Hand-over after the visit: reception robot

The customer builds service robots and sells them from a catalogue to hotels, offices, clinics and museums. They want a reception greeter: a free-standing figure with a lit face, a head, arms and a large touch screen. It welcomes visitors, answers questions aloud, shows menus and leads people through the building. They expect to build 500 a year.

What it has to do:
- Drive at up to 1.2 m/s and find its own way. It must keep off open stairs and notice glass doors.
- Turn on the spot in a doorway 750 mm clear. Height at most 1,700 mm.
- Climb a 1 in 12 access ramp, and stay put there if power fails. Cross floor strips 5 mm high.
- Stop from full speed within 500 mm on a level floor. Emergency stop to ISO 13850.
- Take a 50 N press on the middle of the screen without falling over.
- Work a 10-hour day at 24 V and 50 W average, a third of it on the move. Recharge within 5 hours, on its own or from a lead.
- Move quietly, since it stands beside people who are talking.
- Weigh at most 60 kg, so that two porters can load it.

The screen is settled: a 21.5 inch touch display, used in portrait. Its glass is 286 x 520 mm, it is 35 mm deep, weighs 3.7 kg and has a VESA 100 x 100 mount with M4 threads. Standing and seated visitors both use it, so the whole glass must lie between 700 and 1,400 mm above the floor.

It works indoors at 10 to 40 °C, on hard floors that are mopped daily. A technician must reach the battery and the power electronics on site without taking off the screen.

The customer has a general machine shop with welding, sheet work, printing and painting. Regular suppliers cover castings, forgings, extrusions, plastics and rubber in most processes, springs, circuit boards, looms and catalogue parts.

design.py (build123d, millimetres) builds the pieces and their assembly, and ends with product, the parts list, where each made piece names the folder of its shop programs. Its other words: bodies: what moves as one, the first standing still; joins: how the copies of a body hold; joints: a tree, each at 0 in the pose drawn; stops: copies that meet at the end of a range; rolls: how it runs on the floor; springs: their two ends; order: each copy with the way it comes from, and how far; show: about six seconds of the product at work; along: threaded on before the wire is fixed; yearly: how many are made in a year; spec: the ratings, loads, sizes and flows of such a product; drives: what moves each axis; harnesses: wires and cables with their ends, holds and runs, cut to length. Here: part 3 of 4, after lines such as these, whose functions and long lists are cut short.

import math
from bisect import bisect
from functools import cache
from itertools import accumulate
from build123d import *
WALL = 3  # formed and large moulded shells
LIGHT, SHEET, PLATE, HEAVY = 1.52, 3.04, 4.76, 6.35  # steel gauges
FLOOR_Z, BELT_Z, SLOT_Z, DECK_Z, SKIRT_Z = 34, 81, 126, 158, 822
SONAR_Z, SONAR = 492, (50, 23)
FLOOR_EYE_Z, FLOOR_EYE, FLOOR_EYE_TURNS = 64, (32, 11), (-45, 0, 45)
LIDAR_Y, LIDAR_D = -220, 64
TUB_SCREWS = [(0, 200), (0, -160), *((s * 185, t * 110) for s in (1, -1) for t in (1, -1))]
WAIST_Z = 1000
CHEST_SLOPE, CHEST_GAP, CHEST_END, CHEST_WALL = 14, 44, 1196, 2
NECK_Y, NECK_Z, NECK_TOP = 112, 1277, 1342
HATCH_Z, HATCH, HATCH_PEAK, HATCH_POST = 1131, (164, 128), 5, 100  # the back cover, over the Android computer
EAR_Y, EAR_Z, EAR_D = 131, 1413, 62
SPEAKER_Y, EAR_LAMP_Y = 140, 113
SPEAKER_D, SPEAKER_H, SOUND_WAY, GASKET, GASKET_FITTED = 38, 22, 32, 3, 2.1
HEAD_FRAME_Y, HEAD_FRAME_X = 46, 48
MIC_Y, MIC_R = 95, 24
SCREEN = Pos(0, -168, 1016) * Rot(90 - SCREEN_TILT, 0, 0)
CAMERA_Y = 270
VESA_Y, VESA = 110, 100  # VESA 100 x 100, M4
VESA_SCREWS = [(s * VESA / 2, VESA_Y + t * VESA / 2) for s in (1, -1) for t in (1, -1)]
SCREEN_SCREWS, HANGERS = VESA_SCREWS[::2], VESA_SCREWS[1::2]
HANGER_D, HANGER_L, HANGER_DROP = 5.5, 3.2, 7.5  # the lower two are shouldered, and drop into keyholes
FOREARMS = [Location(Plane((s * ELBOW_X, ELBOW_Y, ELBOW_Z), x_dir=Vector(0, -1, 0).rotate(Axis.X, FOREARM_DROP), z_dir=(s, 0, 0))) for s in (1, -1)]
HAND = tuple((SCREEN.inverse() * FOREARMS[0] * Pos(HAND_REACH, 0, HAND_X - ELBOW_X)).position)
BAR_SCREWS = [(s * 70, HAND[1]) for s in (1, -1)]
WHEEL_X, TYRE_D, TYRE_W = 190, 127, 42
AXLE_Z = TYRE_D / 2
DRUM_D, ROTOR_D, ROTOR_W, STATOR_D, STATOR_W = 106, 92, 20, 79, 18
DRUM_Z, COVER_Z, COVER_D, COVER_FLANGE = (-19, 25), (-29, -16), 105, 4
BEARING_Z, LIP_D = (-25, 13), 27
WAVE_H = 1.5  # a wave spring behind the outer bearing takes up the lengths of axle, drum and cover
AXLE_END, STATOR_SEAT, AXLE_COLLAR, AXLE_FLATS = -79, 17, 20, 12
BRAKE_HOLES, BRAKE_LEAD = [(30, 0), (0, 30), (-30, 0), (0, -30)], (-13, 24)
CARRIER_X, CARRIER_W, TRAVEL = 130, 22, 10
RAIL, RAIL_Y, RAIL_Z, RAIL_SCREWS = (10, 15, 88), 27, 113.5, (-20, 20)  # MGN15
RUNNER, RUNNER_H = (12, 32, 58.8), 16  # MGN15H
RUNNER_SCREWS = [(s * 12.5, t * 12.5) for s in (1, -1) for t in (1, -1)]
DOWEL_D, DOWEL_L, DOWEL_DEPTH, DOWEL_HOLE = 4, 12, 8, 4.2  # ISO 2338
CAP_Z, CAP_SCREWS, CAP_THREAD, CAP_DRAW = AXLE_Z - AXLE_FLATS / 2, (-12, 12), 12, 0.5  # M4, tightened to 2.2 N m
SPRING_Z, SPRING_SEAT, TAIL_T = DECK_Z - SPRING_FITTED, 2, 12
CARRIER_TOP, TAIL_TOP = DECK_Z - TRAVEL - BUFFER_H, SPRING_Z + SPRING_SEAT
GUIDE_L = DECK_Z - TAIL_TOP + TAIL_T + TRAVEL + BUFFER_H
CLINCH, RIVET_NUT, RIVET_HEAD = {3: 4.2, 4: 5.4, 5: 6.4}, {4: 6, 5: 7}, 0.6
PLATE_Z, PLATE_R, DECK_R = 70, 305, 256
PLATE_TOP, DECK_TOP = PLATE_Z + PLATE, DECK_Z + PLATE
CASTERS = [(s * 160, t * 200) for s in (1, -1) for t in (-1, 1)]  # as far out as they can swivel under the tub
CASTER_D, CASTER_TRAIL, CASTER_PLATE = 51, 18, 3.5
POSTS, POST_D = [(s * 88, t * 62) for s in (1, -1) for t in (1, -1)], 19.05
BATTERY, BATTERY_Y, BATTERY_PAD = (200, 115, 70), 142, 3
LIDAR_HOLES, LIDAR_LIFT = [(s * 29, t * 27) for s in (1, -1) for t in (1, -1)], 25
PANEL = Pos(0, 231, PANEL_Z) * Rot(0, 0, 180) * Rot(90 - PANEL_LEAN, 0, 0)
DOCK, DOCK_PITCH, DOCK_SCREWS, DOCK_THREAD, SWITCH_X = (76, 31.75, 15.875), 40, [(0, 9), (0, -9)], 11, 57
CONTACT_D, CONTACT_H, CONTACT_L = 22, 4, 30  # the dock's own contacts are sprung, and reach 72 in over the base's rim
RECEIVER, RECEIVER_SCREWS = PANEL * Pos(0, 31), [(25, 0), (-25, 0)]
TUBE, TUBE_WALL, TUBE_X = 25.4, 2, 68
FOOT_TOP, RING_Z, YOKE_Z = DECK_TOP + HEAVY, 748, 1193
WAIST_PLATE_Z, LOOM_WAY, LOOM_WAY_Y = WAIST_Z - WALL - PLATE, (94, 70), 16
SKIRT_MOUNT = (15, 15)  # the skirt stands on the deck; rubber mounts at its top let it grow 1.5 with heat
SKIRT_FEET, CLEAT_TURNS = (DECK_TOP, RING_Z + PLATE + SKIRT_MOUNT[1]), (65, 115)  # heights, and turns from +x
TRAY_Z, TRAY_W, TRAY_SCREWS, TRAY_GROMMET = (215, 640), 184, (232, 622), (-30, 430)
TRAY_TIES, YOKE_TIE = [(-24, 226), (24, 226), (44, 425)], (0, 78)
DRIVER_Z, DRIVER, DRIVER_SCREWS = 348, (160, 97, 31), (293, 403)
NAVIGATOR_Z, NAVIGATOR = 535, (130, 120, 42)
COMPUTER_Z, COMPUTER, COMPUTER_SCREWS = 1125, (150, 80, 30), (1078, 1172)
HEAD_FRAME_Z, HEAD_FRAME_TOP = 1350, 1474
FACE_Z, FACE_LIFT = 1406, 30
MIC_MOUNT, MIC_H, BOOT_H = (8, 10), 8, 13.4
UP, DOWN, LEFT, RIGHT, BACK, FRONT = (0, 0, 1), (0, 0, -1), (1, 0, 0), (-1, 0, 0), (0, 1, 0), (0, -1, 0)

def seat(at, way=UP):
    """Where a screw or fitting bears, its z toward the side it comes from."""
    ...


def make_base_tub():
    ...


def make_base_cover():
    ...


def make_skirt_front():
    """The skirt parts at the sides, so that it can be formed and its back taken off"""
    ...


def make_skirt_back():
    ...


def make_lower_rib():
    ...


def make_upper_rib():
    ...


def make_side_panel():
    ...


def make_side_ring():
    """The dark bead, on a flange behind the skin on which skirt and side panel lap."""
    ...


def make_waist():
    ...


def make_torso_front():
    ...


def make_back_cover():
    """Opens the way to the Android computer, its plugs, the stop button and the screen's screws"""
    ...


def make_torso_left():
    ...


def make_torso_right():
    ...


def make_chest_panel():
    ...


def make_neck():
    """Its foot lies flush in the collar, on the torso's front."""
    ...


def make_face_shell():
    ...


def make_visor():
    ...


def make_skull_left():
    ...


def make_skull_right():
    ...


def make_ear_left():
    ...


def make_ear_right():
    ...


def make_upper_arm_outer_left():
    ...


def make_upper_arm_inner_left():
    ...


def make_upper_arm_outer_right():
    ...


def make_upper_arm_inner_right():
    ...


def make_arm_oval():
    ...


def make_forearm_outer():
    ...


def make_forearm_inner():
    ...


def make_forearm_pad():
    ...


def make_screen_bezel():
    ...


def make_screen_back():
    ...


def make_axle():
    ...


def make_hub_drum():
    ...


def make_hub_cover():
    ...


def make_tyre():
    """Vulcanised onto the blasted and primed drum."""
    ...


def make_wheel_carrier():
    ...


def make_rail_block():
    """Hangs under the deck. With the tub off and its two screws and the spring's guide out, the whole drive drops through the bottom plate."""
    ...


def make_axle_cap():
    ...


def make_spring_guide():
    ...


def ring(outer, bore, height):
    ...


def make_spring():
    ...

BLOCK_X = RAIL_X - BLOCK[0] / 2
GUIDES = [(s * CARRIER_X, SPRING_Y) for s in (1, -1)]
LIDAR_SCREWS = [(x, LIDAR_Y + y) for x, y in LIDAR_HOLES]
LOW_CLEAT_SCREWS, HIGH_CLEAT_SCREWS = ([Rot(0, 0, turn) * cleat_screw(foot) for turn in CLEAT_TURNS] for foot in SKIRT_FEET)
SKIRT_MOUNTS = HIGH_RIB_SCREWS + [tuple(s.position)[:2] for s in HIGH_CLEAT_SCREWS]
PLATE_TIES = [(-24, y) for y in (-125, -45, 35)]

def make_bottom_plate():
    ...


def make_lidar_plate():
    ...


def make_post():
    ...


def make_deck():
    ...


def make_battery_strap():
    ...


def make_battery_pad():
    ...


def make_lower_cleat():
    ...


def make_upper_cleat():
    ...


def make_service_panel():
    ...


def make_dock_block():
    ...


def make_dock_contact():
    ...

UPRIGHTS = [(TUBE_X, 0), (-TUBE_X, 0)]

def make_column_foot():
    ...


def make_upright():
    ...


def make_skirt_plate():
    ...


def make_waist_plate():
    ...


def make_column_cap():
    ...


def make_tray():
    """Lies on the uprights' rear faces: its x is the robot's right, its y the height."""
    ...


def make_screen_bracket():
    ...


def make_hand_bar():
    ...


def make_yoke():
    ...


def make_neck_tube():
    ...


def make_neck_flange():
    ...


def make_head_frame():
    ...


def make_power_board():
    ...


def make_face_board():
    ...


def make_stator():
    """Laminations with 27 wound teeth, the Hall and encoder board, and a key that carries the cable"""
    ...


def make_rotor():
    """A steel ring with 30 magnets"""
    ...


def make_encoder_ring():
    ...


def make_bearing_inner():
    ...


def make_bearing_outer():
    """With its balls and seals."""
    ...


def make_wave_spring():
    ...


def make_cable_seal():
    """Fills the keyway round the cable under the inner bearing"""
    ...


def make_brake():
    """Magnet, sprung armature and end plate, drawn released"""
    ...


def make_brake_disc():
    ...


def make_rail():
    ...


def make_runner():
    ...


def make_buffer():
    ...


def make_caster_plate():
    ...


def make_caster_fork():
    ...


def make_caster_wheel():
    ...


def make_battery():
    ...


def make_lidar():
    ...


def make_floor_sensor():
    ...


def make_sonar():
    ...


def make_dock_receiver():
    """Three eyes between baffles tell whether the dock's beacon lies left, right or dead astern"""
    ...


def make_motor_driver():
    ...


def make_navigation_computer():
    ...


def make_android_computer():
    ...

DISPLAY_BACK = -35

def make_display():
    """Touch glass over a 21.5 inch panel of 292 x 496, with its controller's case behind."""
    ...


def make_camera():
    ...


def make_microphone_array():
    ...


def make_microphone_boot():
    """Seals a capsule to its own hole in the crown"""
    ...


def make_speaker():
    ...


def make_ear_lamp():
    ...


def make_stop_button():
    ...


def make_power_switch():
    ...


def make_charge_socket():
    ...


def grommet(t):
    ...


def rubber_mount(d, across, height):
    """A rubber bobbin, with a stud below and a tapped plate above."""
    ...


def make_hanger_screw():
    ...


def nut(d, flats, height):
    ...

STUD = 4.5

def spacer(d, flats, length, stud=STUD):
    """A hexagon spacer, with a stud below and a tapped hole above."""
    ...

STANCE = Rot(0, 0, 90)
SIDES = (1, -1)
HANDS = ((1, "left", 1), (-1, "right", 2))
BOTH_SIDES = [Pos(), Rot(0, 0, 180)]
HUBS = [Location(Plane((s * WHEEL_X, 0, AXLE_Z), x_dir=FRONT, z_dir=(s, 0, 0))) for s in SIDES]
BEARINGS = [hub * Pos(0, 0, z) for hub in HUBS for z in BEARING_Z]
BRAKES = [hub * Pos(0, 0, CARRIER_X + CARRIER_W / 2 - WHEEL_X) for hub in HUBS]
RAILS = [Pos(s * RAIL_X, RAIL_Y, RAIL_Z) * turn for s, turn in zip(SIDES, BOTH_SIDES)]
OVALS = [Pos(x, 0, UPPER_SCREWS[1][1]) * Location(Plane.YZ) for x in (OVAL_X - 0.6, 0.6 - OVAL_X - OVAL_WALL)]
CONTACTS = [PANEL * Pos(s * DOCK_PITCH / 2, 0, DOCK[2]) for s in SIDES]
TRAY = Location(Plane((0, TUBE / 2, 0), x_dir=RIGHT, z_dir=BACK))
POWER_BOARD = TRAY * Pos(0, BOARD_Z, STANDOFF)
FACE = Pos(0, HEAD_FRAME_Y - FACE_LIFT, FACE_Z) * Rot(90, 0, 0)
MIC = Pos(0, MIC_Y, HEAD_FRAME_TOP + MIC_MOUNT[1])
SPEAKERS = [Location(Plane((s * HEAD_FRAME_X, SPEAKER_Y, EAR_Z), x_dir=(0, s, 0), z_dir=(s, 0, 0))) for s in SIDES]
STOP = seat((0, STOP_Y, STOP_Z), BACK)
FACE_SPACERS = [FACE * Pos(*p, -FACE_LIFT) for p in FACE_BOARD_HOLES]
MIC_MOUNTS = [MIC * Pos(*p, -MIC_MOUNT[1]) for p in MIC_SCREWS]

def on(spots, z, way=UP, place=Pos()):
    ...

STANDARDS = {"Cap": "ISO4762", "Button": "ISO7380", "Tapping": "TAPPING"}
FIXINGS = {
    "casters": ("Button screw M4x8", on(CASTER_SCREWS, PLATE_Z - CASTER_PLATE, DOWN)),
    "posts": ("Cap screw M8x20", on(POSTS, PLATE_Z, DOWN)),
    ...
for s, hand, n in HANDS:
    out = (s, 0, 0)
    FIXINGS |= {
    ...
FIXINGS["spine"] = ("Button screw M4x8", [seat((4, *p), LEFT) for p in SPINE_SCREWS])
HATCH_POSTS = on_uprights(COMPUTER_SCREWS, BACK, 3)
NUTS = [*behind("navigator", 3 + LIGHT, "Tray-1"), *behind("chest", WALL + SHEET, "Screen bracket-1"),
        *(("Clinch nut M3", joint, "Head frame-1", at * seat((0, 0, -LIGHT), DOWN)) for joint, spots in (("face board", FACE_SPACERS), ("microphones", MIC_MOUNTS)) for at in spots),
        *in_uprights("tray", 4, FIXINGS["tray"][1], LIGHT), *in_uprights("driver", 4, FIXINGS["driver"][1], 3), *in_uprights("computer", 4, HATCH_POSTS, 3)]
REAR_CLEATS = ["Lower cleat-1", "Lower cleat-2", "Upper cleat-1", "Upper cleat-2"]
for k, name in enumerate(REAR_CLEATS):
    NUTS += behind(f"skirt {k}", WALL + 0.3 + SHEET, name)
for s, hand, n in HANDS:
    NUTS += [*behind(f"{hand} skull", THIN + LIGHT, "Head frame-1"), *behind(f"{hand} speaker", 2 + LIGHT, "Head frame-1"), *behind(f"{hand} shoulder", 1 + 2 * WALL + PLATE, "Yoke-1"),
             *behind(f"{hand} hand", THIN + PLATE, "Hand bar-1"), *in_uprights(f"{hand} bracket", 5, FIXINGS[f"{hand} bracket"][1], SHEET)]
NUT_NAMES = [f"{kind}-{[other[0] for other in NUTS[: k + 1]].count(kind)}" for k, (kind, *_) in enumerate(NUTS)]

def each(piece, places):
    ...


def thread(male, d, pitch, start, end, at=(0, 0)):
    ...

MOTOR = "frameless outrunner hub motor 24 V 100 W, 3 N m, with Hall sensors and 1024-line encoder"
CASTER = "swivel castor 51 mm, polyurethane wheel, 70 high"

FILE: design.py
BRAKE = "thin spring-applied brake 71 x 19, 3.2 N m, 24 V, 2 W held open"
SLIDE = "miniature ball rail slide MGN15H, rail 88 long, tapped from below"
PIECES = {
    "Bottom plate": {"folder": "bottom_plate", "material": "mild steel S235", "finish": "#3c3f44 paint"},
    "Post": {"folder": "post", "material": "mild steel S235", "finish": "zinc steel"},
    "Deck": {"folder": "deck", "material": "mild steel S235", "finish": "#3c3f44 paint"},
    "Lidar plate": {"folder": "lidar_plate", "material": "mild steel S235", "finish": "zinc steel"},
    "Battery pad": {"folder": "battery_pad", "material": "rubber EPDM", "finish": "black rubber"},
    "Battery strap": {"folder": "battery_strap", "material": "steel DC01", "finish": "zinc steel"},
    "Rail block": {"folder": "rail_block", "material": "aluminium 6061-T6", "finish": "aluminium"},
    "Wheel carrier": {"folder": "wheel_carrier", "material": "aluminium 6061-T6", "finish": "aluminium"},
    "Axle cap": {"folder": "axle_cap", "material": "mild steel S235", "finish": "zinc steel"},
    "Spring guide": {"folder": "spring_guide", "material": "free-cutting steel 11SMnPb30", "finish": "zinc steel"},
    "Spring": {"folder": "spring", "material": "spring steel", "finish": "blackened steel"},
    "Axle": {"folder": "axle", "material": "steel C45", "finish": "steel"},
    "Hub drum": {"folder": "hub_drum", "material": "aluminium 6061-T6", "finish": "aluminium"},
    "Hub cover": {"folder": "hub_cover", "material": "aluminium 6061-T6", "finish": "aluminium"},
    "Tyre": {"folder": "tyre", "material": "rubber NR", "finish": "black rubber"},
    "Lower cleat": {"folder": "lower_cleat", "material": "steel DC01", "finish": "zinc steel"},
    "Upper cleat": {"folder": "upper_cleat", "material": "steel DC01", "finish": "zinc steel"},
    "Service panel": {"folder": "service_panel", "material": "steel DC01", "finish": "#3c3f44 paint"},
    "Dock block": {"folder": "dock_block", "material": "acetal (POM)", "finish": "black plastic"},
    "Dock contact": {"folder": "dock_contact", "material": "brass C360", "finish": "nickel", "threads": [thread(True, 6, 1, -CONTACT_L, -12)]},
    "Column foot": {"folder": "column_foot", "material": "mild steel S235", "finish": "#3c3f44 paint"},
    "Upright": {"folder": "upright", "material": "mild steel S235", "finish": "#3c3f44 paint"},
    "Skirt plate": {"folder": "skirt_plate", "material": "mild steel S235", "finish": "#3c3f44 paint"},
    "Waist plate": {"folder": "waist_plate", "material": "mild steel S235", "finish": "#3c3f44 paint"},
    "Column cap": {"folder": "column_cap", "material": "mild steel S235", "finish": "#3c3f44 paint"},
    "Tray": {"folder": "tray", "material": "steel DC01", "finish": "zinc steel"},
    "Power board": {"folder": "power_board", "material": "FR4", "finish": "green plastic"},
    "Screen bracket": {"folder": "screen_bracket", "material": "mild steel S235", "finish": "zinc steel"},
    "Hand bar": {"folder": "hand_bar", "material": "mild steel S235", "finish": "white paint"},
    "Yoke": {"folder": "yoke", "material": "mild steel S235", "finish": "#3c3f44 paint"},
    "Neck tube": {"folder": "neck_tube", "material": "mild steel S235", "finish": "#3c3f44 paint"},
    "Neck flange": {"folder": "neck_flange", "material": "mild steel S235", "finish": "#3c3f44 paint"},
    "Head frame": {"folder": "head_frame", "material": "structural steel S355", "finish": "zinc steel"},
    "Face board": {"folder": "face_board", "material": "FR4", "finish": "black plastic"},
    "Base tub": {"folder": "base_tub", "material": "ABS", "finish": "white paint"},
    "Base cover": {"folder": "base_cover", "material": "ABS", "finish": "white paint"},
    "Skirt front": {"folder": "skirt_front", "material": "ABS", "finish": "white paint"},
    "Skirt back": {"folder": "skirt_back", "material": "ABS", "finish": "white paint"},
    "Lower rib": {"folder": "lower_rib", "material": "ABS", "finish": "white plastic"},
    "Upper rib": {"folder": "upper_rib", "material": "ABS", "finish": "white plastic"},
    "Side panel": {"folder": "side_panel", "material": "ABS", "finish": "white paint"},
    "Side ring": {"folder": "side_ring", "material": "ABS", "finish": "#2e2f31 plastic"},
    "Waist": {"folder": "waist", "material": "ABS", "finish": "silver paint"},
    "Torso front": {"folder": "torso_front", "material": "ABS", "finish": "white paint"},
    "Torso left": {"folder": "torso_left", "material": "ABS", "finish": "white paint"},
    "Torso right": {"folder": "torso_right", "material": "ABS", "finish": "white paint"},
    "Back cover": {"folder": "back_cover", "material": "ABS", "finish": "white paint"},
    "Chest panel": {"folder": "chest_panel", "material": "ABS", "finish": "#3a3b3d paint"},
    "Neck": {"folder": "neck", "material": "ABS", "finish": "#8b8e94 paint"},
    "Face shell": {"folder": "face_shell", "material": "ABS", "finish": "white paint"},
    "Visor": {"folder": "visor", "material": "PC", "finish": "#0c0a0b plastic"},
    "Skull left": {"folder": "skull_left", "material": "ABS", "finish": "white paint"},
    "Skull right": {"folder": "skull_right", "material": "ABS", "finish": "white paint"},
    "Ear left": {"folder": "ear_left", "material": "PC", "finish": "#e2dcf6 plastic"},
    "Ear right": {"folder": "ear_right", "material": "PC", "finish": "#e2dcf6 plastic"},
    "Upper arm inner left": {"folder": "upper_arm_inner_left", "material": "ABS", "finish": "white paint"},
    "Upper arm inner right": {"folder": "upper_arm_inner_right", "material": "ABS", "finish": "white paint"},
    "Upper arm outer left": {"folder": "upper_arm_outer_left", "material": "ABS", "finish": "white paint"},
    "Upper arm outer right": {"folder": "upper_arm_outer_right", "material": "ABS", "finish": "white paint"},
    "Arm oval": {"folder": "arm_oval", "material": "ABS", "finish": "#6f7274 paint"},
    "Forearm inner": {"folder": "forearm_inner", "material": "ABS", "finish": "white paint"},
    "Forearm outer": {"folder": "forearm_outer", "material": "ABS", "finish": "white paint"},
    "Forearm pad": {"folder": "forearm_pad", "material": "ABS", "finish": "#6f7274 paint"},
    "Screen bezel": {"folder": "screen_bezel", "material": "ABS", "finish": "white paint"},
    "Screen back": {"folder": "screen_back", "material": "ABS", "finish": "white paint"},
    "Stator": {"bought": MOTOR, "finish": "copper", "grams": 620},
    "Rotor": {"bought": MOTOR, "finish": "steel", "grams": 240},
    "Encoder ring": {"bought": "multipole magnet ring 48 x 36 x 1.5", "finish": "black plastic", "grams": 5},
    "Bearing inner": {"bought": "BEARING 6002"},
    "Bearing outer": {"bought": "BEARING 6002"},
    "Wave spring": {"bought": "wave spring washer 15.2 x 20, 2.5 free, 90 N at 1.5", "finish": "blackened steel", "grams": 1, "material": "spring steel"},
    "Cable seal": {"bought": "neutral-cure silicone potting", "finish": "black rubber", "grams": 0.3, "material": "silicone"},
    "Brake": {"bought": BRAKE, "finish": "zinc steel", "grams": 330, "threads": [thread(False, 3, 0.5, 0, 5, p) for p in BRAKE_HOLES]},
    "Brake disc": {"bought": BRAKE, "finish": "black plastic", "grams": 12},
    "Rail": {"bought": SLIDE, "finish": "steel", "grams": 93, "threads": [{"male": False, "d": 4, "pitch": 0.7, "from": [0, 0, z], "to": [7, 0, z]} for z in RAIL_SCREWS]},
    "Runner": {"bought": SLIDE, "finish": "steel", "grams": 92, "threads": [{"male": False, "d": 3, "pitch": 0.5, "from": [RUNNER_H, *p], "to": [RUNNER_H - 4, *p]} for p in RUNNER_SCREWS]},
    "Buffer": {"bought": "rubber buffer ring 18 x 9.6 x 8", "finish": "black rubber", "grams": 2, "material": "rubber NR"},
    "Caster plate": {"bought": CASTER, "finish": "zinc steel", "grams": 85},
    "Caster fork": {"bought": CASTER, "finish": "zinc steel", "grams": 85},
    "Caster wheel": {"bought": CASTER, "finish": "grey rubber", "grams": 50},
    "Battery": {"bought": "lithium-ion battery pack 24 V 24 Ah with protection board and thermistor", "finish": "#2456a8 plastic", "grams": 3400},
    "Lidar": {"bought": "time-of-flight lidar 40 m, 5 V 2 W", "finish": "black plastic", "grams": 190},
    "Floor sensor": {"bought": "infrared time-of-flight floor sensor, looking down, 5 V 0.1 W", "finish": "black plastic", "grams": 9},
    "Sonar": {"bought": "ultrasonic range sensor with bezel, 5 V 0.1 W", "finish": "black plastic", "grams": 30},
    "Dock receiver": {"bought": "infrared dock homing receiver, three eyes, serial output, 5 V 0.1 W", "finish": "black plastic", "grams": 10},
    "Motor driver": {"bought": "two-channel hub servo driver 24 V, 2 x 10 A, CAN, two brake outputs", "finish": "black anodised aluminium", "grams": 430},
    "Navigation computer": {"bought": "fanless Linux computer 12 V 10 W", "finish": "aluminium", "grams": 750},
    "Android computer": {"bought": "cased Android computer 12 V 8 W with Wi-Fi aerials and audio amplifier", "finish": "aluminium", "grams": 340},
    "Display": {"bought": "21.5 inch open-frame touch display 12 V 18 W, VESA 100", "finish": "#1d2c48 plastic", "grams": 3700, "threads": [thread(False, 4, 0.7, DISPLAY_BACK, DISPLAY_BACK + 9, p) for p in VESA_SCREWS + BAR_SCREWS]},
    "Camera": {"bought": "wide-angle USB camera bar, 5 V 1 W", "finish": "black plastic", "grams": 12},
    "Microphone array": {"bought": "six-microphone ring array, USB 5 V 0.5 W", "finish": "green plastic", "grams": 20},
    "Microphone boot": {"bought": "silicone boot for a 6 mm microphone capsule", "finish": "black rubber", "grams": 0.3, "material": "silicone"},
    "Microphone mount": {"bought": "rubber bobbin mount 8 x 10, M3 male-female", "finish": "black rubber", "grams": 2, "threads": [thread(True, 3, 0.5, 0, -STUD), thread(False, 3, 0.5, MIC_MOUNT[1], MIC_MOUNT[1] - 5)]},
    "Speaker": {"bought": "speaker 38 mm in a sealed back box, 4 ohm 3 W", "finish": "black plastic", "grams": 38},
    "Speaker gasket": {"bought": "self-adhesive foam ring 38 x 32 x 3", "finish": "black rubber", "grams": 0.2, "material": "foam"},
    "Ear lamp": {"bought": "LED 5", "finish": "#6a6cff plastic"},
    "Stop button": {"bought": "emergency stop button 22 mm with 30 mm head, latching, two NC contacts 24 V 3 A", "finish": "red plastic", "grams": 45, "threads": [thread(True, 22, 1, 0, -14)]},
    "Power switch": {"bought": "latching push switch 19 mm, 24 V 5 A", "finish": "stainless steel", "grams": 25, "threads": [thread(True, 19, 1, 0, -14)]},
    "Charge socket": {"bought": "GX16 two-pole panel socket, 7 A", "finish": "nickel", "grams": 12, "threads": [thread(True, 16, 1, 0, -11)]},
    "Ring nut M22": {"bought": "panel ring nut M22 x 1", "finish": "nickel", "grams": 6, "threads": [thread(False, 22, 1, 0, 4)]},
    "Ring nut M19": {"bought": "panel ring nut M19 x 1", "finish": "nickel", "grams": 3, "threads": [thread(False, 19, 1, 0, 3)]},
    "Ring nut M16": {"bought": "panel ring nut M16 x 1", "finish": "nickel", "grams": 3, "threads": [thread(False, 16, 1, 0, 3)]},
    "Tray grommet": {"bought": "rubber grommet 19 x 25 x 1.5", "finish": "black rubber", "grams": 2, "material": "rubber"},
    "Tub spacer": {"bought": "hexagon spacer M4 x 33, male-female", "finish": "zinc steel", "grams": 10, "material": "steel", "threads": [thread(True, 4, 0.7, 0, -STUD), thread(False, 4, 0.7, 33, 24)]},
    "Lidar spacer": {"bought": "hexagon spacer M3 x 25, male-female", "finish": "zinc steel", "grams": 5, "material": "steel", "threads": [thread(True, 3, 0.5, 0, -STUD), thread(False, 3, 0.5, 25, 16)]},
    "Screen spacer": {"bought": "hexagon spacer M4 x 12, male-female", "finish": "zinc steel", "grams": 4, "material": "steel", "threads": [thread(True, 4, 0.7, 0, -STUD), thread(False, 4, 0.7, 12, 3)]},
    "Cover spacer": {"bought": "hexagon spacer M4 x 100, male-female, stud 12", "finish": "zinc steel", "grams": 33, "material": "steel", "threads": [thread(True, 4, 0.7, 0, -12), thread(False, 4, 0.7, HATCH_POST, HATCH_POST - 9)]},
    "Face spacer": {"bought": "hexagon spacer M3 x 30, male-female", "finish": "zinc steel", "grams": 6, "material": "steel", "threads": [thread(True, 3, 0.5, 0, -STUD), thread(False, 3, 0.5, FACE_LIFT, FACE_LIFT - 9)]},
    "Skirt mount": {"bought": "rubber bobbin mount 15 x 15, M4 male-female, 40 N/mm", "finish": "black rubber", "grams": 7, "threads": [thread(True, 4, 0.7, 0, -STUD), thread(False, 4, 0.7, SKIRT_MOUNT[1], SKIRT_MOUNT[1] - 6)]},
    "Hanger screw": {"bought": "low-head shoulder screw M4, shoulder 5.5 x 3.2", "finish": "zinc steel", "grams": 2, "material": "steel", "threads": [thread(True, 4, 0.7, 0, -6)]},
    "Spring pin": {"bought": "spring pin ISO 8752 4 x 35", "finish": "steel", "grams": 2, "material": "steel"},
    "Tube bush": {"bought": "push-in rubber end bush for 25.4 square tube, 18 mm bore", "finish": "black rubber", "grams": 2, "material": "rubber"},
    "Edge trim": {"bought": "rubber edging channel for 5 mm plate, 310 long", "finish": "black rubber", "grams": 8, "material": "rubber"},
    "Cable bush": {"bought": "push-in rubber cable bush with a locking bead, for a 26 mm hole", "finish": "black rubber", "grams": 2, "material": "rubber"},
    "Dowel": {"bought": f"ISO2338 {DOWEL_D}x{DOWEL_L}"},
    "Standoff": {"bought": "STANDOFF M3x10"},
    "Insert": {"bought": "INSERT M4x4"},
    "Nut M6": {"bought": "ISO4032 M6"},
    "Lock nut M6": {"bought": "ISO7040 M6"},
    "Washer M5": {"bought": "ISO7089 M5"},
    "Washer M6": {"bought": "ISO7089 M6"},
    **{f"Clinch nut M{d}": {"bought": f"CLINCH M{d}"} for d in CLINCH},
    **{f"Rivet nut M{d}": {"bought": f"flush knurled rivet nut M{d}", "material": "steel", "finish": "zinc steel", "grams": 1, "set": True, "threads": [thread(False, d, pitch, -3.5, -10)]} for d, pitch in ((4, 0.7), (5, 0.8))},
    **{kind: {"bought": f"{STANDARDS[kind.split()[0]]} {kind.split()[-1]}"} for kind, _ in FIXINGS.values()},
}

# ---------------------------------------------------------------- order of assembly


def copies(name, *numbers):
    return [f"{name}-{n}" for n in numbers]


def way(place, local=UP):
    return list((place * Pos(local)).position - place.position)


def put(names, side, travel=60):
    return {"put": [names] if isinstance(names, str) else names, "from": list(side), "travel": travel}


def screws_of(joint):
    kind = FIXINGS[joint][0]
    owners = [name for name, (other, spots) in FIXINGS.items() if other == kind for _ in spots]
    return [f"{kind}-{k + 1}" for k, name in enumerate(owners) if name == joint]


def fix(joint, travel=25):
    return put(screws_of(joint), way(FIXINGS[joint][1][0]), travel)


def set_nuts(*joints):
    """A step for each joint's clinch or rivet nuts."""
    chosen = [[(name, place) for name, (_, owner, _, place) in zip(NUT_NAMES, NUTS) if owner == joint] for joint in joints]
    return [put([name for name, _ in some], way(some[0][1]), 15) for some in chosen]


def group(name, first, *steps):
    return {"group": name, "steps": [{"put": [first]}, *steps]}

def drive_steps(s, hand, n):
    out, inward = (s, 0, 0), (-s, 0, 0)
    return [
        group(f"{hand} drum", f"Hub drum-{n}", {"put": [f"Tyre-{n}"], "in_place": "poured"}, put([f"Bearing inner-{2 * n}", f"Bearing outer-{2 * n}"], inward), put(f"Rotor-{n}", inward)),
        group(f"{hand} cover", f"Hub cover-{n}", put([f"Bearing inner-{2 * n - 1}", f"Bearing outer-{2 * n - 1}"], out), put(f"Encoder ring-{n}", out)),
        group(f"{hand} motor", f"Axle-{n}", put(f"Stator-{n}", inward, 100), {"put": [f"Cable seal-{n}"], "in_place": "poured"}, put(f"Wave spring-{n}", out), put(f"@{hand} drum", out), put(f"@{hand} cover", inward, 80), fix(f"{hand} hub"),
              put([f"Brake-{n}", f"Brake disc-{n}"], inward)),
        group(f"{hand} drive", f"Rail block-{n}", put(copies("Dowel", 2 * n - 1, 2 * n), UP), put([f"Rail-{n}", f"Runner-{n}"], out), fix(f"{hand} rail", 40), put(f"Wheel carrier-{n}", out), fix(f"{hand} runner", 35), put(f"Buffer-{n + 2}", UP),
              put(f"@{hand} motor", DOWN, 100), put(f"Axle cap-{n}", DOWN), fix(f"{hand} axle"), fix(f"{hand} brake", 35), put(f"Spring-{n}", UP)),
        put(f"@{hand} drive", DOWN, 170), fix(f"{hand} drive", 35),
        group(f"{hand} guide", f"Spring guide-{n}", put(f"Buffer-{n}", UP, 80)),
        put(f"@{hand} guide", DOWN, 110),
    ]


def arm_steps(s, hand, n):
    out, inward = (s, 0, 0), (-s, 0, 0)
    return [
        put(f"Forearm inner-{n}", out), fix(f"{hand} hand"),
        group(f"{hand} elbow", f"Upper arm inner {hand}-1", put(f"Forearm outer-{n}", inward, 20), put(f"Washer M6-{2 * n - 1}", out), fix(f"{hand} elbow"), put(f"Washer M6-{2 * n}", inward), put(f"Lock nut M6-{n}", inward)),
        put(f"@{hand} elbow", out, 80), put(copies("Washer M5", 2 * n - 1, 2 * n), out), fix(f"{hand} shoulder"), fix(f"{hand} forearm"), {"put": [f"Forearm pad-{n}"], "path": [[5 * s, 0, 0], [4 * s, -57, -41], [60 * s, 0, 0]]},
        put(f"Upper arm outer {hand}-1", out), fix(f"{hand} upper arm"), put(f"Arm oval-{n}", out),
    ]


FACING, BEHIND = way(SCREEN), way(SCREEN, DOWN)
ORDER = [
    {"put": ["Bottom plate-1"]},
    *(put([f"Caster {part}-{n}" for part in ("plate", "fork", "wheel")], DOWN) for n in (1, 2, 3, 4)), fix("casters"),
    put(copies("Post", 1, 2, 3, 4), UP), fix("posts"),
    put("Battery pad-1", UP),
    group("lidar", "Lidar plate-1", put(copies("Lidar spacer", 1, 2, 3, 4), UP), put("Lidar-1", UP), fix("lidar")),
    put("@lidar", DOWN, 120), fix("lidar plate"),
    group("deck", "Deck-1", put(copies("Cable bush", 1, 2, 3), UP), put("Base cover-1", DOWN), fix("cover")),
    put("@deck", UP, 100),
    group("column", "Column foot-1", put(copies("Upright", 1, 2), UP),
          *(step for k, plate in enumerate(("Skirt plate-1", "Waist plate-1", "Column cap-1")) for step in (put(copies("Spring pin", 2 * k + 1, 2 * k + 2), BACK), put(plate, UP, 460))),
          *set_nuts("tray", "driver", "computer", "left bracket", "right bracket"), put(copies("Edge trim", 1, 2), UP)),
    put("@column", UP), fix("column"),
    *(step for hand in HANDS for step in drive_steps(*hand)), fix("guides"),
    group("tray", "Tray-1", *set_nuts("navigator"), put(copies("Standoff", *range(1, 7)), FRONT), put("Tray grommet-1", BACK), put("Power board-1", BACK), fix("power board"), put("Navigation computer-1", BACK), fix("navigator")),
    put("@tray", BACK), fix("tray"), put("Motor driver-1", FRONT), fix("driver"),
    put(copies("Tub spacer", *range(1, 7)), DOWN),
    group("tub", "Base tub-1", *(put(f"Floor sensor-{k + 1}", way(Rot(0, 0, turn), BACK), 30) for k, turn in enumerate(FLOOR_EYE_TURNS))),
    put("@tub", DOWN, 100), fix("tub"),
    *({"put": [name], "path": [[0, 0, 100], [0, 250, 0]]} for name in ("Battery-1", "Battery strap-1")), fix("strap", 110),
    group("dock", "Dock block-1", put(copies("Dock contact", 1, 2), way(PANEL)), put(copies("Nut M6", 1, 2), way(PANEL, DOWN))),
    group("panel", "Service panel-1", put("@dock", way(PANEL)), fix("dock"), put("Dock receiver-1", way(PANEL)), fix("receiver"),
          put(["Power switch-1", "Charge socket-1"], way(PANEL)), put(["Ring nut M19-1", "Ring nut M16-1"], way(PANEL, DOWN))),
    put("@panel", UP), fix("panel"), put(copies("Nut M6", 3, 4), way(PANEL, DOWN), 20),
    *(group(f"{hand} side", f"Side ring-{n}", put(f"Side panel-{n}", (s, 0, 0))) for s, hand, n in HANDS),
    put(copies("Skirt mount", 1, 2, 3, 4), UP), put(["Lower rib-1", "Upper rib-1"], UP, 20), fix("ribs"),
    group("skirt", "Skirt front-1", put("Sonar-1", BACK), put("@left side", RIGHT, 40), put("@right side", LEFT, 40)),
    put("@skirt", FRONT, 450),
    *(step for k, name in enumerate(REAR_CLEATS) for step in (group(f"cleat {k}", name, *set_nuts(f"skirt {k}")), put(f"@cleat {k}", UP, 15))), fix("rear cleats"),
    put("Waist-1", UP, 400), fix("waist"),
    group("bracket", "Screen bracket-1", *set_nuts("chest")),
    put("@bracket", FACING, 130), fix("left bracket"), fix("right bracket"),
    group("yoke", "Yoke-1", put("Neck tube-1", UP), put("Neck flange-1", UP), *set_nuts("left shoulder", "right shoulder"), put("Tube bush-1", DOWN, 15), put("Tube bush-2", UP, 15)),
    put("@yoke", UP), fix("yoke"), put("Stop button-1", BACK), put("Ring nut M22-1", FRONT, 35),
    put("Torso front-1", FACING, 260), fix("chest"), put("Chest panel-1", UP, 170), put("Neck-1", UP, 110),
    group("hand bar", "Hand bar-1", *set_nuts("left hand", "right hand")),
    group("screen", "Screen bezel-1", put("Display-1", BEHIND), put("Camera-1", BEHIND), fix("camera"), put(copies("Screen spacer", 1, 2, 3, 4), BEHIND), put("Screen back-1", BEHIND), fix("bezel"),
          put(copies("Hanger screw", 1, 2), BEHIND), put("@hand bar", BEHIND), fix("hand bar")),
    {"put": ["@screen"], "path": [way(SCREEN, (0, HANGER_DROP, 0)), way(SCREEN, (0, 0, 60))]}, fix("screen"),
    {"put": ["Android computer-1"], "path": [[0, 40, 0], [0, 0, -40], [0, 200, 0]]}, put(copies("Cover spacer", 1, 2, 3, 4), BACK, 120),
    group("head", "Head frame-1", *set_nuts("left skull", "right skull", "left speaker", "right speaker", "face board", "microphones"), put("Ear lamp-1", RIGHT, 15), put("Ear lamp-2", LEFT, 15),
          put(copies("Face spacer", 1, 2, 3, 4), FRONT), put("Face board-1", FRONT), fix("face board")),
    put("@head", UP), fix("head"),
    put(copies("Microphone mount", 1, 2), UP), put("Microphone array-1", UP), fix("microphones"), put(copies("Microphone boot", *range(1, 7)), UP),
    group("face", "Face shell-1", put("Visor-1", FRONT)),
    put("@face", FRONT), fix("face"),
    *(step for s, hand, n in HANDS for step in (put(f"Speaker-{n}", (s, 0, 0)), fix(f"{hand} speaker"), put(f"Speaker gasket-{n}", (s, 0, 0)))),
    *(step for s, hand, n in HANDS for step in (put(f"Skull {hand}-1", (s, 0, 0), 100), fix(f"{hand} skull"), put(f"Ear {hand}-1", (s, 0, 0)))),
    group("right torso", "Torso right-1", put(copies("Insert", 1, 2), LEFT, 15)),
    put("@right torso", RIGHT, 170), put("Torso left-1", LEFT, 170), fix("spine"), put("Back cover-1", BACK, 100), fix("back cover", 80),
    *(step for hand in HANDS for step in arm_steps(*hand)),
    group("skirt back", "Skirt back-1", put("Sonar-2", FRONT)),
    put("@skirt back", BACK, 300), *(fix(f"skirt {k}") for k in range(4)),
]

# ---------------------------------------------------------------- wiring

# 24 V battery > 15 A fuse > inrush relay > servo driver, 8 A (14 A for seconds) > two hub motors, 4.2 A each, with their sensors on the driver's 5 V.
# The driver's two brake outputs hold the brakes open (0.4 A, then 0.1 A) only while it is enabled, hears the controller and has over 20 V. To be pushed, the robot opens them with its motors idle.
# 4 A fuse > power switch > 12 V 1.5 A (display), 12 V 1.9 A (both computers, face, speakers), 3.3 V, and 5 V > 1 A fuse (lidar, 0.4 A) and 0.5 A fuse (two sonars, floor sensors, dock receiver, 0.12 A).
# Stop button: one contact has the controller brake at 1.9 m/s2 (0.65 s from full speed, at a friction of 0.48, with all casters down);
# the other cuts the relay's coil (behind a 50 mA PTC), which a capacitor holds for 0.8 s.
# Whenever the driver loses its supply (stop button, power switch, fuse, the pack's cut-off), the brakes' springs set them.
# Dock and socket each charge at 7 A, of which the waiting robot takes 1.4 A, through an ideal diode each, and a 10 A fuse.


def spot(place, *local):
    return [round(c, 2) for c in (place * Pos(*local)).position]


def end(copy, by, at, out, row=LEFT, **more):
    return {"on": copy, "by": by, "at": list(at), "out": list(out), "row": list(row), **more}


def header(ref, copy="Power board-1", **more):
    return {"board": copy, "ref": ref, **more}


def tie(copy, at, along=UP):
    return {"tie": copy, "at": list(at), "along": list(along)}


def tape(copy, at, along=UP):
    return {"by": "tape", "on": copy, "at": list(at), "along": list(along)}


def straight(a, b, size, *nets):
    """Wires from each pin to the same pin: (net, colour, amps)."""
    return [[net, f"{a}.{k}", f"{b}.{k}", f"{size} {colour}", amps] for k, (net, colour, amps) in enumerate(nets, 1)]


TRAY_Y, DRIVER_Y, COMPUTER_Y = TUBE / 2 + LIGHT, -28, 30
COMPUTER_FOOT, COMPUTER_BACK, TUBE_INSIDE = COMPUTER_Z - COMPUTER[1] / 2, TUBE / 2 + COMPUTER[2], TUBE_X - TUBE / 2
MOTOR_CORES = [("U", "yellow 0.75 mm2", 4.2), ("V", "green 0.75 mm2", 4.2), ("W", "blue 0.75 mm2", 4.2), ("HALL_5V", "red", 0.05), ("HALL_0V", "black", 0.05),
               *((net, colour, 0.01) for net, colour in (("HU", "orange"), ("HV", "brown"), ("HW", "violet"), ("A", "white"), ("B", "grey")))]
USB = (("VBUS", "red", 0.2), ("D-", "white", 0.01), ("D+", "green", 0.01), ("GND", "black", 0.2))
LATER = {"after": "Android computer-1"}  # the column's looms are tied before skirt and waist close round them, and plugged in at the top afterwards

HARNESSES = [
    *({"name": f"Motor {hand}", "after": "Motor driver-1",
       "ends": {"motor": end(f"Stator-{n}", "lead", (s * (WHEEL_X - STATOR_W / 2), -4, AXLE_Z), (-s, 0, 0), UP),
                "driver": end("Motor driver-1", "Micro-Fit 2x5", (s * 50, DRIVER_Y, DRIVER_Z - DRIVER[1] / 2), DOWN, fitted_in_place=True, keyed="labelled L and R")},
       "holds": {"axle": tie(f"Axle-{n}", (s * (WHEEL_X + AXLE_END + 4), -4, AXLE_Z), LEFT), "post": tie(f"Upright-{n}", (s * (TUBE_INSIDE - 3), -8, 206))},
       "runs": [["motor", 65, [s * CARRIER_X, -4, AXLE_Z], "axle", 220, [s * 78, -9, 76], [s * 38, -34, 114], [s * 27, -40, DECK_Z], "post", 95, "driver"]],
       # Three cores of 0.75 mm2 and seven of 0.14 in one jacket
       "cables": [{"kind": "10x0.14 flexible motor cable", "d": 5.5, "from": "motor", "to": "driver", "cores": [[f"{net}{n}", str(k), str(k), colour, amps] for k, (net, colour, amps) in enumerate(MOTOR_CORES, 1)]}]} for s, hand, n in HANDS),
    *({"name": f"Brake {hand}", "after": "Motor driver-1",
       "ends": {"brake": end(f"Brake-{n}", "lead", (s * (CARRIER_X + CARRIER_W / 2), BRAKE_LEAD[0], AXLE_Z + BRAKE_LEAD[1]), (-s, 0, 0), UP, pitch=1.6),
                "driver": end("Motor driver-1", "JST XH 2", (s * 73, DRIVER_Y, DRIVER_Z - DRIVER[1] / 2), DOWN, fitted_in_place=True, keyed="labelled L and R")},
       "holds": {"post": tie(f"Upright-{n}", (s * TUBE_X, -TUBE / 2 - 2, 222))},
       "runs": [{"via": ["brake", 240, [s * 100, -15, 90], [s * 50, -40, 120], [s * 36, -45, DECK_Z], "post"], "cover": "sleeve"}, ["post", 85, "driver"]],
       "wires": straight("driver", "brake", "AWG24 flex", (f"BRAKE{n}+", "red", 0.4), (f"BRAKE{n}-", "black", 0.4))} for s, hand, n in HANDS),
    {"name": "Battery", "after": "Battery strap-1",
     "ends": {"pack": end("Battery-1", "lead", (58, BATTERY_Y - 42, PLATE_TOP + BATTERY_PAD + BATTERY[2]), UP, pitch=4), "board": header("J1", keyed="male on the board; the driver's is female")},
     "holds": {"tray": tie("Tray-1", (TRAY_TIES[1][0], TRAY_Y + 5, TRAY_TIES[1][1]))},
     "runs": [{"via": ["pack", 140, [50, 80, 184], [30, 38, 196], "tray"], "cover": "sleeve"}, ["tray", 115, [24, 70, 280], "board"]],
     "wires": straight("pack", "board", "AWG14 silicone", ("GND", "black", 10), ("BAT", "red", 10))},
    {"name": "Driver supply", "after": "Motor driver-1",
     "ends": {"board": header("J2", keyed="female on the board"), "driver": end("Motor driver-1", "XT60", (DRIVER[0] / 2, DRIVER_Y, 322), LEFT, UP)},
     "runs": [["board", 148, [88, 64, 321], [112, 10, 321], "driver"]],
     "wires": straight("board", "driver", "AWG14 silicone", ("GND", "black", 8), ("VMOT", "red", 8))},
    {"name": "Driver CAN", "after": "Motor driver-1",
     "ends": {"board": header("J4"), "driver": end("Motor driver-1", "JST XH 3", (DRIVER[0] / 2, DRIVER_Y, 360), LEFT, UP)},
     "runs": [{"via": ["board", 130, [88, 50, 355], [106, 5, 358], "driver"], "cover": "twisted"}],
     "wires": straight("board", "driver", "AWG26", ("GND", "black", 0.05), ("CANH", "yellow", 0.05), ("CANL", "green", 0.05))},
    {"name": "Base sensors", "after": "@lidar",
     "ends": {"board": header("J5", after="Motor driver-1"), "lidar": end("Lidar-1", "JST GH 4", (0, LIDAR_Y + 30, 108), BACK),
              **{f"floor{k}": end(f"Floor sensor-{k}", "JST GH 3", spot(Rot(0, 0, turn), 0, -298, FLOOR_EYE_Z + FLOOR_EYE[1] / 2 - 0.15), UP, way(Rot(0, 0, turn), LEFT)) for k, turn in enumerate(FLOOR_EYE_TURNS, 1)}},
     "holds": {**{name: tie("Bottom plate-1", (*p, PLATE_TOP + 2.5), BACK) for name, p in zip(("front", "middle", "rear"), PLATE_TIES)}, "tray": {**tie("Tray-1", (TRAY_TIES[0][0], TRAY_Y + 2.5, TRAY_TIES[0][1])), "after": "Motor driver-1"},
               **{f"tape{k}": tape("Bottom plate-1", (x, -158, PLATE_TOP + 1.2), LEFT) for k, x in ((1, -98), (3, 98))}, "tape2": tape("Bottom plate-1", (-14, -166, PLATE_TOP + 1.2), BACK)},
     "runs": [["floor1", 176, [-192, -204, 102], "tape1", 95, "front"], ["floor2", 147, [-4, -267, 86], [-6, -222, 86], "tape2", 44, "front"], ["floor3", 176, [192, -204, 102], "tape3", 135, "front"], ["lidar", 85, "front"],
              {"via": ["front", 85, "middle", 85, "rear", 180, [-24, 58, 115], [-24, 54, DECK_TOP], "tray"], "cover": "braid"}, ["tray", 95, [-25, 48, 285], "board"]],
     "wires": [*straight("board", "lidar", "AWG26", ("+5V_LIDAR", "red", 0.4), ("GND", "black", 0.4), ("LIDAR_TX", "yellow", 0.01), ("LIDAR_RX", "green", 0.01)),
               *([net, f"board.{pin}", f"floor{k}.{j}", f"AWG26 {colour}", 0.02] for k in (1, 2, 3) for j, (net, pin, colour) in enumerate((("+5V_SENSORS", 3 + 2 * k, "red"), ("GND", 4 + 2 * k, "black"), (f"FLOOR{k}", 10 + k, "white")), 1))]},
    {"name": "Navigation", "after": "Motor driver-1",
     "ends": {"board": header("J7"), "computer": end("Navigation computer-1", "Micro-Fit 2x3", (10, 38, NAVIGATOR_Z - NAVIGATOR[1] / 2), DOWN)},
     "runs": [["board", 100, [16, 58, 402], "computer"]],
     "wires": straight("board", "computer", "AWG22", ("+12V_PC", "yellow", 0.9), ("TX", "white", 0.01), ("RX", "grey", 0.01), ("GND", "black", 0.9), ("LIDAR_TX", "blue", 0.01), ("LIDAR_RX", "green", 0.01))},
    {"name": "Service panel", "after": "Nut M6-3",
     "ends": {"board": header("J3"), "switch": end("Power switch-1", "solder", spot(PANEL, SWITCH_X, 0, -32), way(PANEL, DOWN), pitch=6), "socket": end("Charge socket-1", "solder", spot(PANEL, -SWITCH_X, 0, -16), way(PANEL, DOWN), pitch=6),
              **{f"dock{n}": end(f"Dock contact-{n}", "ring M6", spot(PANEL, s * DOCK_PITCH / 2, 0, -5.2), way(PANEL, BACK), way(PANEL, DOWN)) for s, _, n in HANDS},
              "homing": header("J10"), "receiver": end("Dock receiver-1", "JST GH 3", spot(RECEIVER, 0, 0, 0), way(PANEL, DOWN))},
     "holds": {"fork": {"at": [0, 150, 240], "along": [0, -1, 0.4]}},
     "runs": [{"via": ["board", 135, "fork"], "cover": "braid"}, ["fork", 95, "switch"], ["fork", 105, "socket"], ["fork", 85, "dock1"], ["fork", 85, "dock2"], ["homing", 150, "fork"], ["fork", 80, "receiver"]],
     "wires": [["DOCK", "board.1", "dock1.1", "AWG16 red", 7], ["GND", "board.2", "dock2.1", "AWG16 black", 7], ["PLUG", "board.3", "socket.1", "AWG16 orange", 7], ["GND", "board.4", "socket.2", "AWG16 black", 7],
               ["KEY", "board.5", "switch.1", "AWG18 brown", 2], ["+24V", "board.6", "switch.2", "AWG18 violet", 2],
               *straight("homing", "receiver", "AWG26", ("+5V_SENSORS", "red", 0.02), ("GND", "black", 0.02), ("BEACON", "white", 0.01))]},
    {"name": "Sonar", "after": "@skirt",
     "ends": {"board": header("J6"), "sonar": end("Sonar-1", "JST PH 4", (0, -168, SONAR_Z), BACK)},
     "holds": {"tray": tape("Tray-1", (TRAY_GROMMET[0], TUBE / 2 - 1.4, 475))},
     "runs": [["board", 120, [-27, 44, 410], [TRAY_GROMMET[0], TRAY_Y, TRAY_GROMMET[1]], "tray"], {"via": ["tray", 210, "sonar"], "cover": "sleeve"}],
     "wires": straight("board", "sonar", "AWG26", ("+5V_SENSORS", "red", 0.02), ("TRIG", "yellow", 0.01), ("ECHO", "white", 0.01), ("GND", "black", 0.02))},
    {"name": "Rear sonar", "after": "Motor driver-1",
     "ends": {"board": header("J9"), "sonar": end("Sonar-2", "JST PH 4", (0, 168, SONAR_Z), FRONT, keyed="labelled REAR")},
     "holds": {"tray": tape("Tray-1", (-62, TRAY_Y + 1.4, 440))},
     "runs": [["board", 80, "tray"], {"via": ["tray", 270, [-55, 70, 455], "sonar"], "cover": "sleeve"}],
     "wires": straight("board", "sonar", "AWG26", ("+5V_SENSORS", "red", 0.02), ("TRIG2", "yellow", 0.01), ("ECHO2", "white", 0.01), ("GND", "black", 0.02))},
    {"name": "Ethernet", "after": "Motor driver-1",
     "ends": {"navigation": end("Navigation computer-1", "RJ45", (-42, COMPUTER_Y, NAVIGATOR_Z + NAVIGATOR[1] / 2), UP), "android": end("Android computer-1", "RJ45", (-46, COMPUTER_Y, COMPUTER_FOOT), DOWN, **LATER)},
     "holds": {"low": tie("Upright-2", (2.2 - TUBE_INSIDE, 5, 705)), "high": tie("Upright-2", (2.2 - TUBE_INSIDE, 5, 812))},
     "runs": [["navigation", 100, "low", 115, [-41, 10, RING_Z], "high", 265, [-38, 22, WAIST_Z], "android"]],
     "cables": [{"kind": "Cat6 patch cable", "d": 4, "from": "navigation", "to": "android", "amps": 0.05}]},
    {"name": "Column loom", "after": "Motor driver-1",
     "ends": {"board": header("J8"), "android": end("Android computer-1", "JST VH 2", (44, COMPUTER_Y, COMPUTER_FOOT), DOWN, **LATER), "display": end("Display-1", "barrel", spot(SCREEN, 26, VESA_Y, DISPLAY_BACK), BEHIND, **LATER),
              "stop": end("Stop button-1", "ferrule", spot(STOP, 0, 0, -32), FRONT, pitch=4, **LATER)},
     "holds": {"tray": tie("Tray-1", (TRAY_TIES[2][0], TRAY_Y + 3.4, TRAY_TIES[2][1])), "low": tie("Upright-1", (TUBE_X, TUBE / 2 + 3.4, 690)), "fork": {"at": [34, 22, WAIST_Z + 12], "along": list(UP)},
               "side": tape("Tray-1", (76, TRAY_Y + 3.2, 550)), "lid": {**tape("Android computer-1", (45, COMPUTER_BACK + 1.9, 1100)), **LATER},
               **{name: tie("Upright-1", (TUBE_INSIDE - 3.4, 5, z)) for name, z in (("middle", 812), ("high", 930))}},
     "runs": [["board", 75, [50, 52, 400], "tray"], {"via": ["tray", 145, [76, 24, 470], "side", 145, "low", 140, [39, 20, RING_Z], "middle", 125, "high", 90, "fork"], "cover": "braid"},
              ["fork", 75, "android"], ["fork", 130, "display"], {"via": ["fork", 100, "lid", 135, "stop"], "cover": "twisted"}],
     "wires": [["LOOP", "board.1", "stop.1", "AWG24 orange", 0.02], ["COIL", "board.2", "stop.2", "AWG24 brown", 0.02], ["STOP", "board.5", "stop.3", "AWG24 white", 0.01], ["GND", "board.6", "stop.4", "AWG24 black", 0.01],
               ["+12V_PC", "board.7", "android.1", "AWG20 yellow", 1], ["GND", "board.3", "android.2", "AWG20 black", 1], ["+12V", "board.8", "display.1", "AWG20 yellow", 1.5], ["GND", "board.4", "display.2", "AWG20 black", 1.5]]},
    *({"name": name, "after": "Android computer-1",
       "ends": {"android": end("Android computer-1", plugs[0], (x, COMPUTER_Y, COMPUTER_FOOT), DOWN), "display": end("Display-1", plugs[1], spot(SCREEN, x, VESA_Y, DISPLAY_BACK), BEHIND)},
       "runs": [["android", length, [x, 5, 1028], "display"]],
       "cables": [{"kind": kind, "d": 3.6, "from": "android", "to": "display", "amps": amps}]}
      for name, kind, plugs, x, length, amps in (("Picture", "HDMI cable", ("HDMI", "HDMI"), 0, 140, 0.05), ("Touch and camera", "USB cable", ("USB-A", "USB-C"), -24, 148, 0.3))),
    {"name": "Camera", "after": "Camera-1",
     "ends": {"camera": end("Camera-1", "JST GH 4", spot(SCREEN, 0, CAMERA_Y, -14), BEHIND), "hub": end("Display-1", "JST GH 4", spot(SCREEN, 0, 215, -24), way(SCREEN, BACK))},
     "runs": [{"via": ["camera", 60, "hub"], "cover": "twisted"}],
     "wires": straight("hub", "camera", "AWG28", *USB)},
    {"name": "Head loom", "after": "Speaker-2",
     "ends": {**{name: end("Android computer-1", by, (x, COMPUTER_BACK, 1150), BACK) for name, by, x in (("serial", "JST XH 4", 0), ("audio", "JST PH 4", 18), ("usb", "JST GH 4", -18))},
              "face": header("J1", "Face board-1"), "microphones": end("Microphone array-1", "JST GH 4", spot(MIC, 0, 22, -5), DOWN),
              **{hand: end(f"Speaker-{n}", "solder", spot(SPEAKERS[n - 1], 0, 0, -8), (-s, 0, 0), UP, pitch=6) for s, hand, n in HANDS}},
     "holds": {"yoke": tie("Yoke-1", (*YOKE_TIE, YOKE_Z - 2.6), BACK), "fork": {"at": [0, NECK_Y, HEAD_FRAME_Z + 25], "along": list(UP)}},
     "runs": [["serial", 60, "yoke"], ["audio", 65, "yoke"], {"via": ["usb", 65, "yoke"], "cover": "twisted"}, {"via": ["yoke", 225, [0, NECK_Y + 4, YOKE_Z + 15], "fork"], "cover": "braid"},
              ["fork", 105, "face"], {"via": ["fork", 105, "microphones"], "cover": "twisted"}, ["fork", 70, "left"], ["fork", 70, "right"]],
     "wires": [*straight("serial", "face", "AWG26", ("+12V", "yellow", 0.2), ("GND", "black", 0.2), ("FACE_RX", "blue", 0.01), ("FACE_TX", "grey", 0.01)), *straight("usb", "microphones", "AWG28", *USB),
               *([f"SPEAKER{n}{pole}", f"audio.{2 * n - 2 + k}", f"{hand}.{k}", f"AWG26 {colour}", 0.9] for _, hand, n in HANDS for k, pole, colour in ((1, "+", "red"), (2, "-", "black")))]},
    {"name": "Ear lamps", "after": "Speaker-2",
     "ends": {"face": header("J2", "Face board-1"), **{hand: end(f"Ear lamp-{n}", "solder", (s * (HEAD_FRAME_X - LIGHT - 5), EAR_LAMP_Y, EAR_Z), (-s, 0, 0), UP, pitch=2.54) for s, hand, n in HANDS}},
     "runs": [["face", 110, "left"], ["face", 110, "right"]],
     "wires": [[f"{net}{n}", f"face.{4 - 2 * n + k}", f"{hand}.{k}", f"AWG26 {colour}", 0.015] for _, hand, n in HANDS for k, net, colour in ((1, "LAMP", "blue"), (2, "EAR", "black"))]},
]

if __name__ == "__main__":
    assembly = Compound(children=[
        STANCE * Pos(0, 0, PLATE_Z) * make_bottom_plate(),  # Bottom plate-1
        *each(make_post(), (Pos(*p, PLATE_TOP) for p in POSTS)),  # Post
        STANCE * Pos(0, 0, DECK_Z) * make_deck(),  # Deck-1
        STANCE * Pos(0, LIDAR_Y, PLATE_Z - PLATE) * make_lidar_plate(),  # Lidar plate-1
        STANCE * Pos(0, BATTERY_Y, PLATE_TOP) * make_battery_pad(),  # Battery pad-1
        STANCE * Pos(0, BATTERY_Y, PLATE_TOP) * make_battery_strap(),  # Battery strap-1
        *each(make_rail_block(), (Pos(s * BLOCK_X, RAIL_Y, DECK_Z) for s in SIDES)),  # Rail block
        *each(make_wheel_carrier(), (Pos(s * CARRIER_X, 0, AXLE_Z) for s in SIDES)),  # Wheel carrier
        *each(make_axle_cap(), (Pos(s * CARRIER_X, 0, CAP_Z - HEAVY) for s in SIDES)),  # Axle cap
        *each(make_spring_guide(), on(GUIDES, DECK_Z, DOWN)),  # Spring guide
        *each(make_spring(), (Pos(*p, SPRING_Z) for p in GUIDES)),  # Spring
        *each(make_axle(), HUBS),  # Axle
        *each(make_hub_drum(), HUBS),  # Hub drum
        *each(make_hub_cover(), HUBS),  # Hub cover
        *each(make_tyre(), HUBS),  # Tyre
        *each(make_lower_cleat(), (s * Pos(0, 0, -SHEET) for s in LOW_CLEAT_SCREWS)),  # Lower cleat
        *each(make_upper_cleat(), (s * Pos(0, 0, -SHEET) for s in HIGH_CLEAT_SCREWS)),  # Upper cleat
        STANCE * make_service_panel(),  # Service panel-1
        STANCE * PANEL * make_dock_block(),  # Dock block-1
        *each(make_dock_contact(), CONTACTS),  # Dock contact
        STANCE * Pos(0, 0, DECK_TOP) * make_column_foot(),  # Column foot-1
        *each(make_upright(), (Pos(*p, DECK_TOP) for p in UPRIGHTS)),  # Upright
        STANCE * Pos(0, 0, RING_Z) * make_skirt_plate(),  # Skirt plate-1
        STANCE * Pos(0, 0, WAIST_PLATE_Z) * make_waist_plate(),  # Waist plate-1
        STANCE * Pos(0, 0, YOKE_Z - HEAVY) * make_column_cap(),  # Column cap-1
        STANCE * TRAY * make_tray(),  # Tray-1
        STANCE * POWER_BOARD * make_power_board(),  # Power board-1
        STANCE * SCREEN * make_screen_bracket(),  # Screen bracket-1
        STANCE * SCREEN * Pos(0, HAND[1]) * make_hand_bar(),  # Hand bar-1
        STANCE * Pos(0, 0, YOKE_Z) * make_yoke(),  # Yoke-1
        STANCE * Pos(0, NECK_Y, YOKE_Z) * make_neck_tube(),  # Neck tube-1
        STANCE * Pos(0, NECK_Y, HEAD_FRAME_Z - PLATE) * make_neck_flange(),  # Neck flange-1
        STANCE * Pos(0, 0, HEAD_FRAME_Z) * make_head_frame(),  # Head frame-1
        STANCE * FACE * make_face_board(),  # Face board-1
        STANCE * make_base_tub(),  # Base tub-1
        STANCE * make_base_cover(),  # Base cover-1
        STANCE * make_skirt_front(),  # Skirt front-1
        STANCE * make_skirt_back(),  # Skirt back-1
        STANCE * Pos(0, 0, SKIRT_FEET[0]) * make_lower_rib(),  # Lower rib-1
        STANCE * Pos(0, 0, SKIRT_FEET[1]) * make_upper_rib(),  # Upper rib-1
        *each(make_side_panel(), BOTH_SIDES),  # Side panel
        *each(make_side_ring(), BOTH_SIDES),  # Side ring
        STANCE * make_waist(),  # Waist-1
        STANCE * make_torso_front(),  # Torso front-1
        STANCE * make_torso_left(),  # Torso left-1
        STANCE * make_torso_right(),  # Torso right-1
        STANCE * make_back_cover(),  # Back cover-1
        STANCE * make_chest_panel(),  # Chest panel-1
        STANCE * Pos(0, NECK_Y) * make_neck(),  # Neck-1
        STANCE * make_face_shell(),  # Face shell-1
        STANCE * make_visor(),  # Visor-1
        STANCE * make_skull_left(),  # Skull left-1
        STANCE * make_skull_right(),  # Skull right-1
        STANCE * make_ear_left(),  # Ear left-1
        STANCE * make_ear_right(),  # Ear right-1
        STANCE * make_upper_arm_inner_left(),  # Upper arm inner left-1
        STANCE * make_upper_arm_inner_right(),  # Upper arm inner right-1
        STANCE * make_upper_arm_outer_left(),  # Upper arm outer left-1
        STANCE * make_upper_arm_outer_right(),  # Upper arm outer right-1
        *each(make_arm_oval(), OVALS),  # Arm oval
        *each(make_forearm_inner(), FOREARMS),  # Forearm inner
        *each(make_forearm_outer(), FOREARMS),  # Forearm outer
        *each(make_forearm_pad(), FOREARMS),  # Forearm pad
        STANCE * SCREEN * make_screen_bezel(),  # Screen bezel-1
        STANCE * SCREEN * make_screen_back(),  # Screen back-1
        *each(make_stator(), HUBS),  # Stator
        *each(make_rotor(), HUBS),  # Rotor
        *each(make_encoder_ring(), (h * Pos(0, 0, COVER_Z[1]) for h in HUBS)),  # Encoder ring
        *each(make_bearing_inner(), BEARINGS),  # Bearing inner
        *each(make_bearing_outer(), BEARINGS),  # Bearing outer
        *each(make_wave_spring(), (h * Pos(0, 0, BEARING_Z[1] - WAVE_H) for h in HUBS)),  # Wave spring
        *each(make_cable_seal(), BEARINGS[::2]),  # Cable seal
        *each(make_brake(), BRAKES),  # Brake
        *each(make_brake_disc(), BRAKES),  # Brake disc
        *each(make_rail(), RAILS),  # Rail
        *each(make_runner(), RAILS),  # Runner
        *each(make_buffer(), on(GUIDES, DECK_Z - GUIDE_L) + [Pos(s * CARRIER_X, RAIL_Y, CARRIER_TOP) for s in SIDES]),  # Buffer
        *each(make_caster_plate(), (Pos(*p, PLATE_Z) for p in CASTERS)),  # Caster plate
        *each(make_caster_fork(), (Pos(*p, PLATE_Z) for p in CASTERS)),  # Caster fork
        *each(make_caster_wheel(), (seat((x, y + CASTER_TRAIL, CASTER_D / 2), LEFT) for x, y in CASTERS)),  # Caster wheel
        STANCE * Pos(0, BATTERY_Y, PLATE_TOP + BATTERY_PAD) * make_battery(),  # Battery-1
        STANCE * Pos(0, LIDAR_Y, PLATE_Z + LIDAR_LIFT) * make_lidar(),  # Lidar-1
        *each(make_floor_sensor(), (Rot(0, 0, turn) for turn in FLOOR_EYE_TURNS)),  # Floor sensor
        *each(make_sonar(), BOTH_SIDES),  # Sonar
        STANCE * RECEIVER * make_dock_receiver(),  # Dock receiver-1
        STANCE * Pos(0, -TUBE / 2, DRIVER_Z) * Rot(90, 0, 0) * make_motor_driver(),  # Motor driver-1
        STANCE * TRAY * Pos(0, NAVIGATOR_Z, LIGHT) * make_navigation_computer(),  # Navigation computer-1
        STANCE * TRAY * Pos(0, COMPUTER_Z) * make_android_computer(),  # Android computer-1
        STANCE * SCREEN * make_display(),  # Display-1
        STANCE * SCREEN * Pos(0, CAMERA_Y) * make_camera(),  # Camera-1
        STANCE * MIC * make_microphone_array(),  # Microphone array-1
        *each(make_speaker(), SPEAKERS),  # Speaker
        *each(ring(SPEAKER_D, SOUND_WAY, GASKET), (at * Pos(0, 0, SPEAKER_H) for at in SPEAKERS)),  # Speaker gasket
        *each(make_microphone_boot(), (MIC * at for at in PolarLocations(MIC_R, 6))),  # Microphone boot
        *each(rubber_mount(3, *MIC_MOUNT), MIC_MOUNTS),  # Microphone mount
        *each(rubber_mount(4, *SKIRT_MOUNT), on(SKIRT_MOUNTS, RING_Z + PLATE)),  # Skirt mount
        *each(make_ear_lamp(), (seat((s * (HEAD_FRAME_X - LIGHT - 1), EAR_LAMP_Y, EAR_Z), (s, 0, 0)) for s in SIDES)),  # Ear lamp
        STANCE * STOP * make_stop_button(),  # Stop button-1
        STANCE * PANEL * Pos(SWITCH_X, 0) * make_power_switch(),  # Power switch-1
        STANCE * PANEL * Pos(-SWITCH_X, 0) * make_charge_socket(),  # Charge socket-1
        STANCE * STOP * Pos(0, 0, -PLATE - 4) * nut(22, 26, 4),  # Ring nut M22-1
        STANCE * PANEL * Pos(SWITCH_X, 0, -SHEET - 3) * nut(19, 22, 3),  # Ring nut M19-1
        STANCE * PANEL * Pos(-SWITCH_X, 0, -SHEET - 3) * nut(16, 19, 3),  # Ring nut M16-1
        STANCE * TRAY * Pos(-TRAY_GROMMET[0], TRAY_GROMMET[1]) * grommet(LIGHT),  # Tray grommet-1
        *each(spacer(4, 7, PLATE_Z - FLOOR_Z - WALL), (seat((*p, PLATE_Z), DOWN) for p in TUB_SCREWS)),  # Tub spacer
        *each(spacer(3, 5.5, LIDAR_LIFT), (Pos(*p, PLATE_Z) for p in LIDAR_SCREWS)),  # Lidar spacer
        *each(spacer(4, 7, DISPLAY_BACK + CHEST_GAP + WALL), (SCREEN * seat((*p, DISPLAY_BACK), DOWN) for p in VESA_SCREWS)),  # Screen spacer
        *each(spacer(4, 7, HATCH_POST, 12), HATCH_POSTS),  # Cover spacer
        *each(spacer(3, 5.5, FACE_LIFT), FACE_SPACERS),  # Face spacer
        *each(make_hanger_screw(), on(HANGERS, -CHEST_GAP - WALL, DOWN, SCREEN)),  # Hanger screw
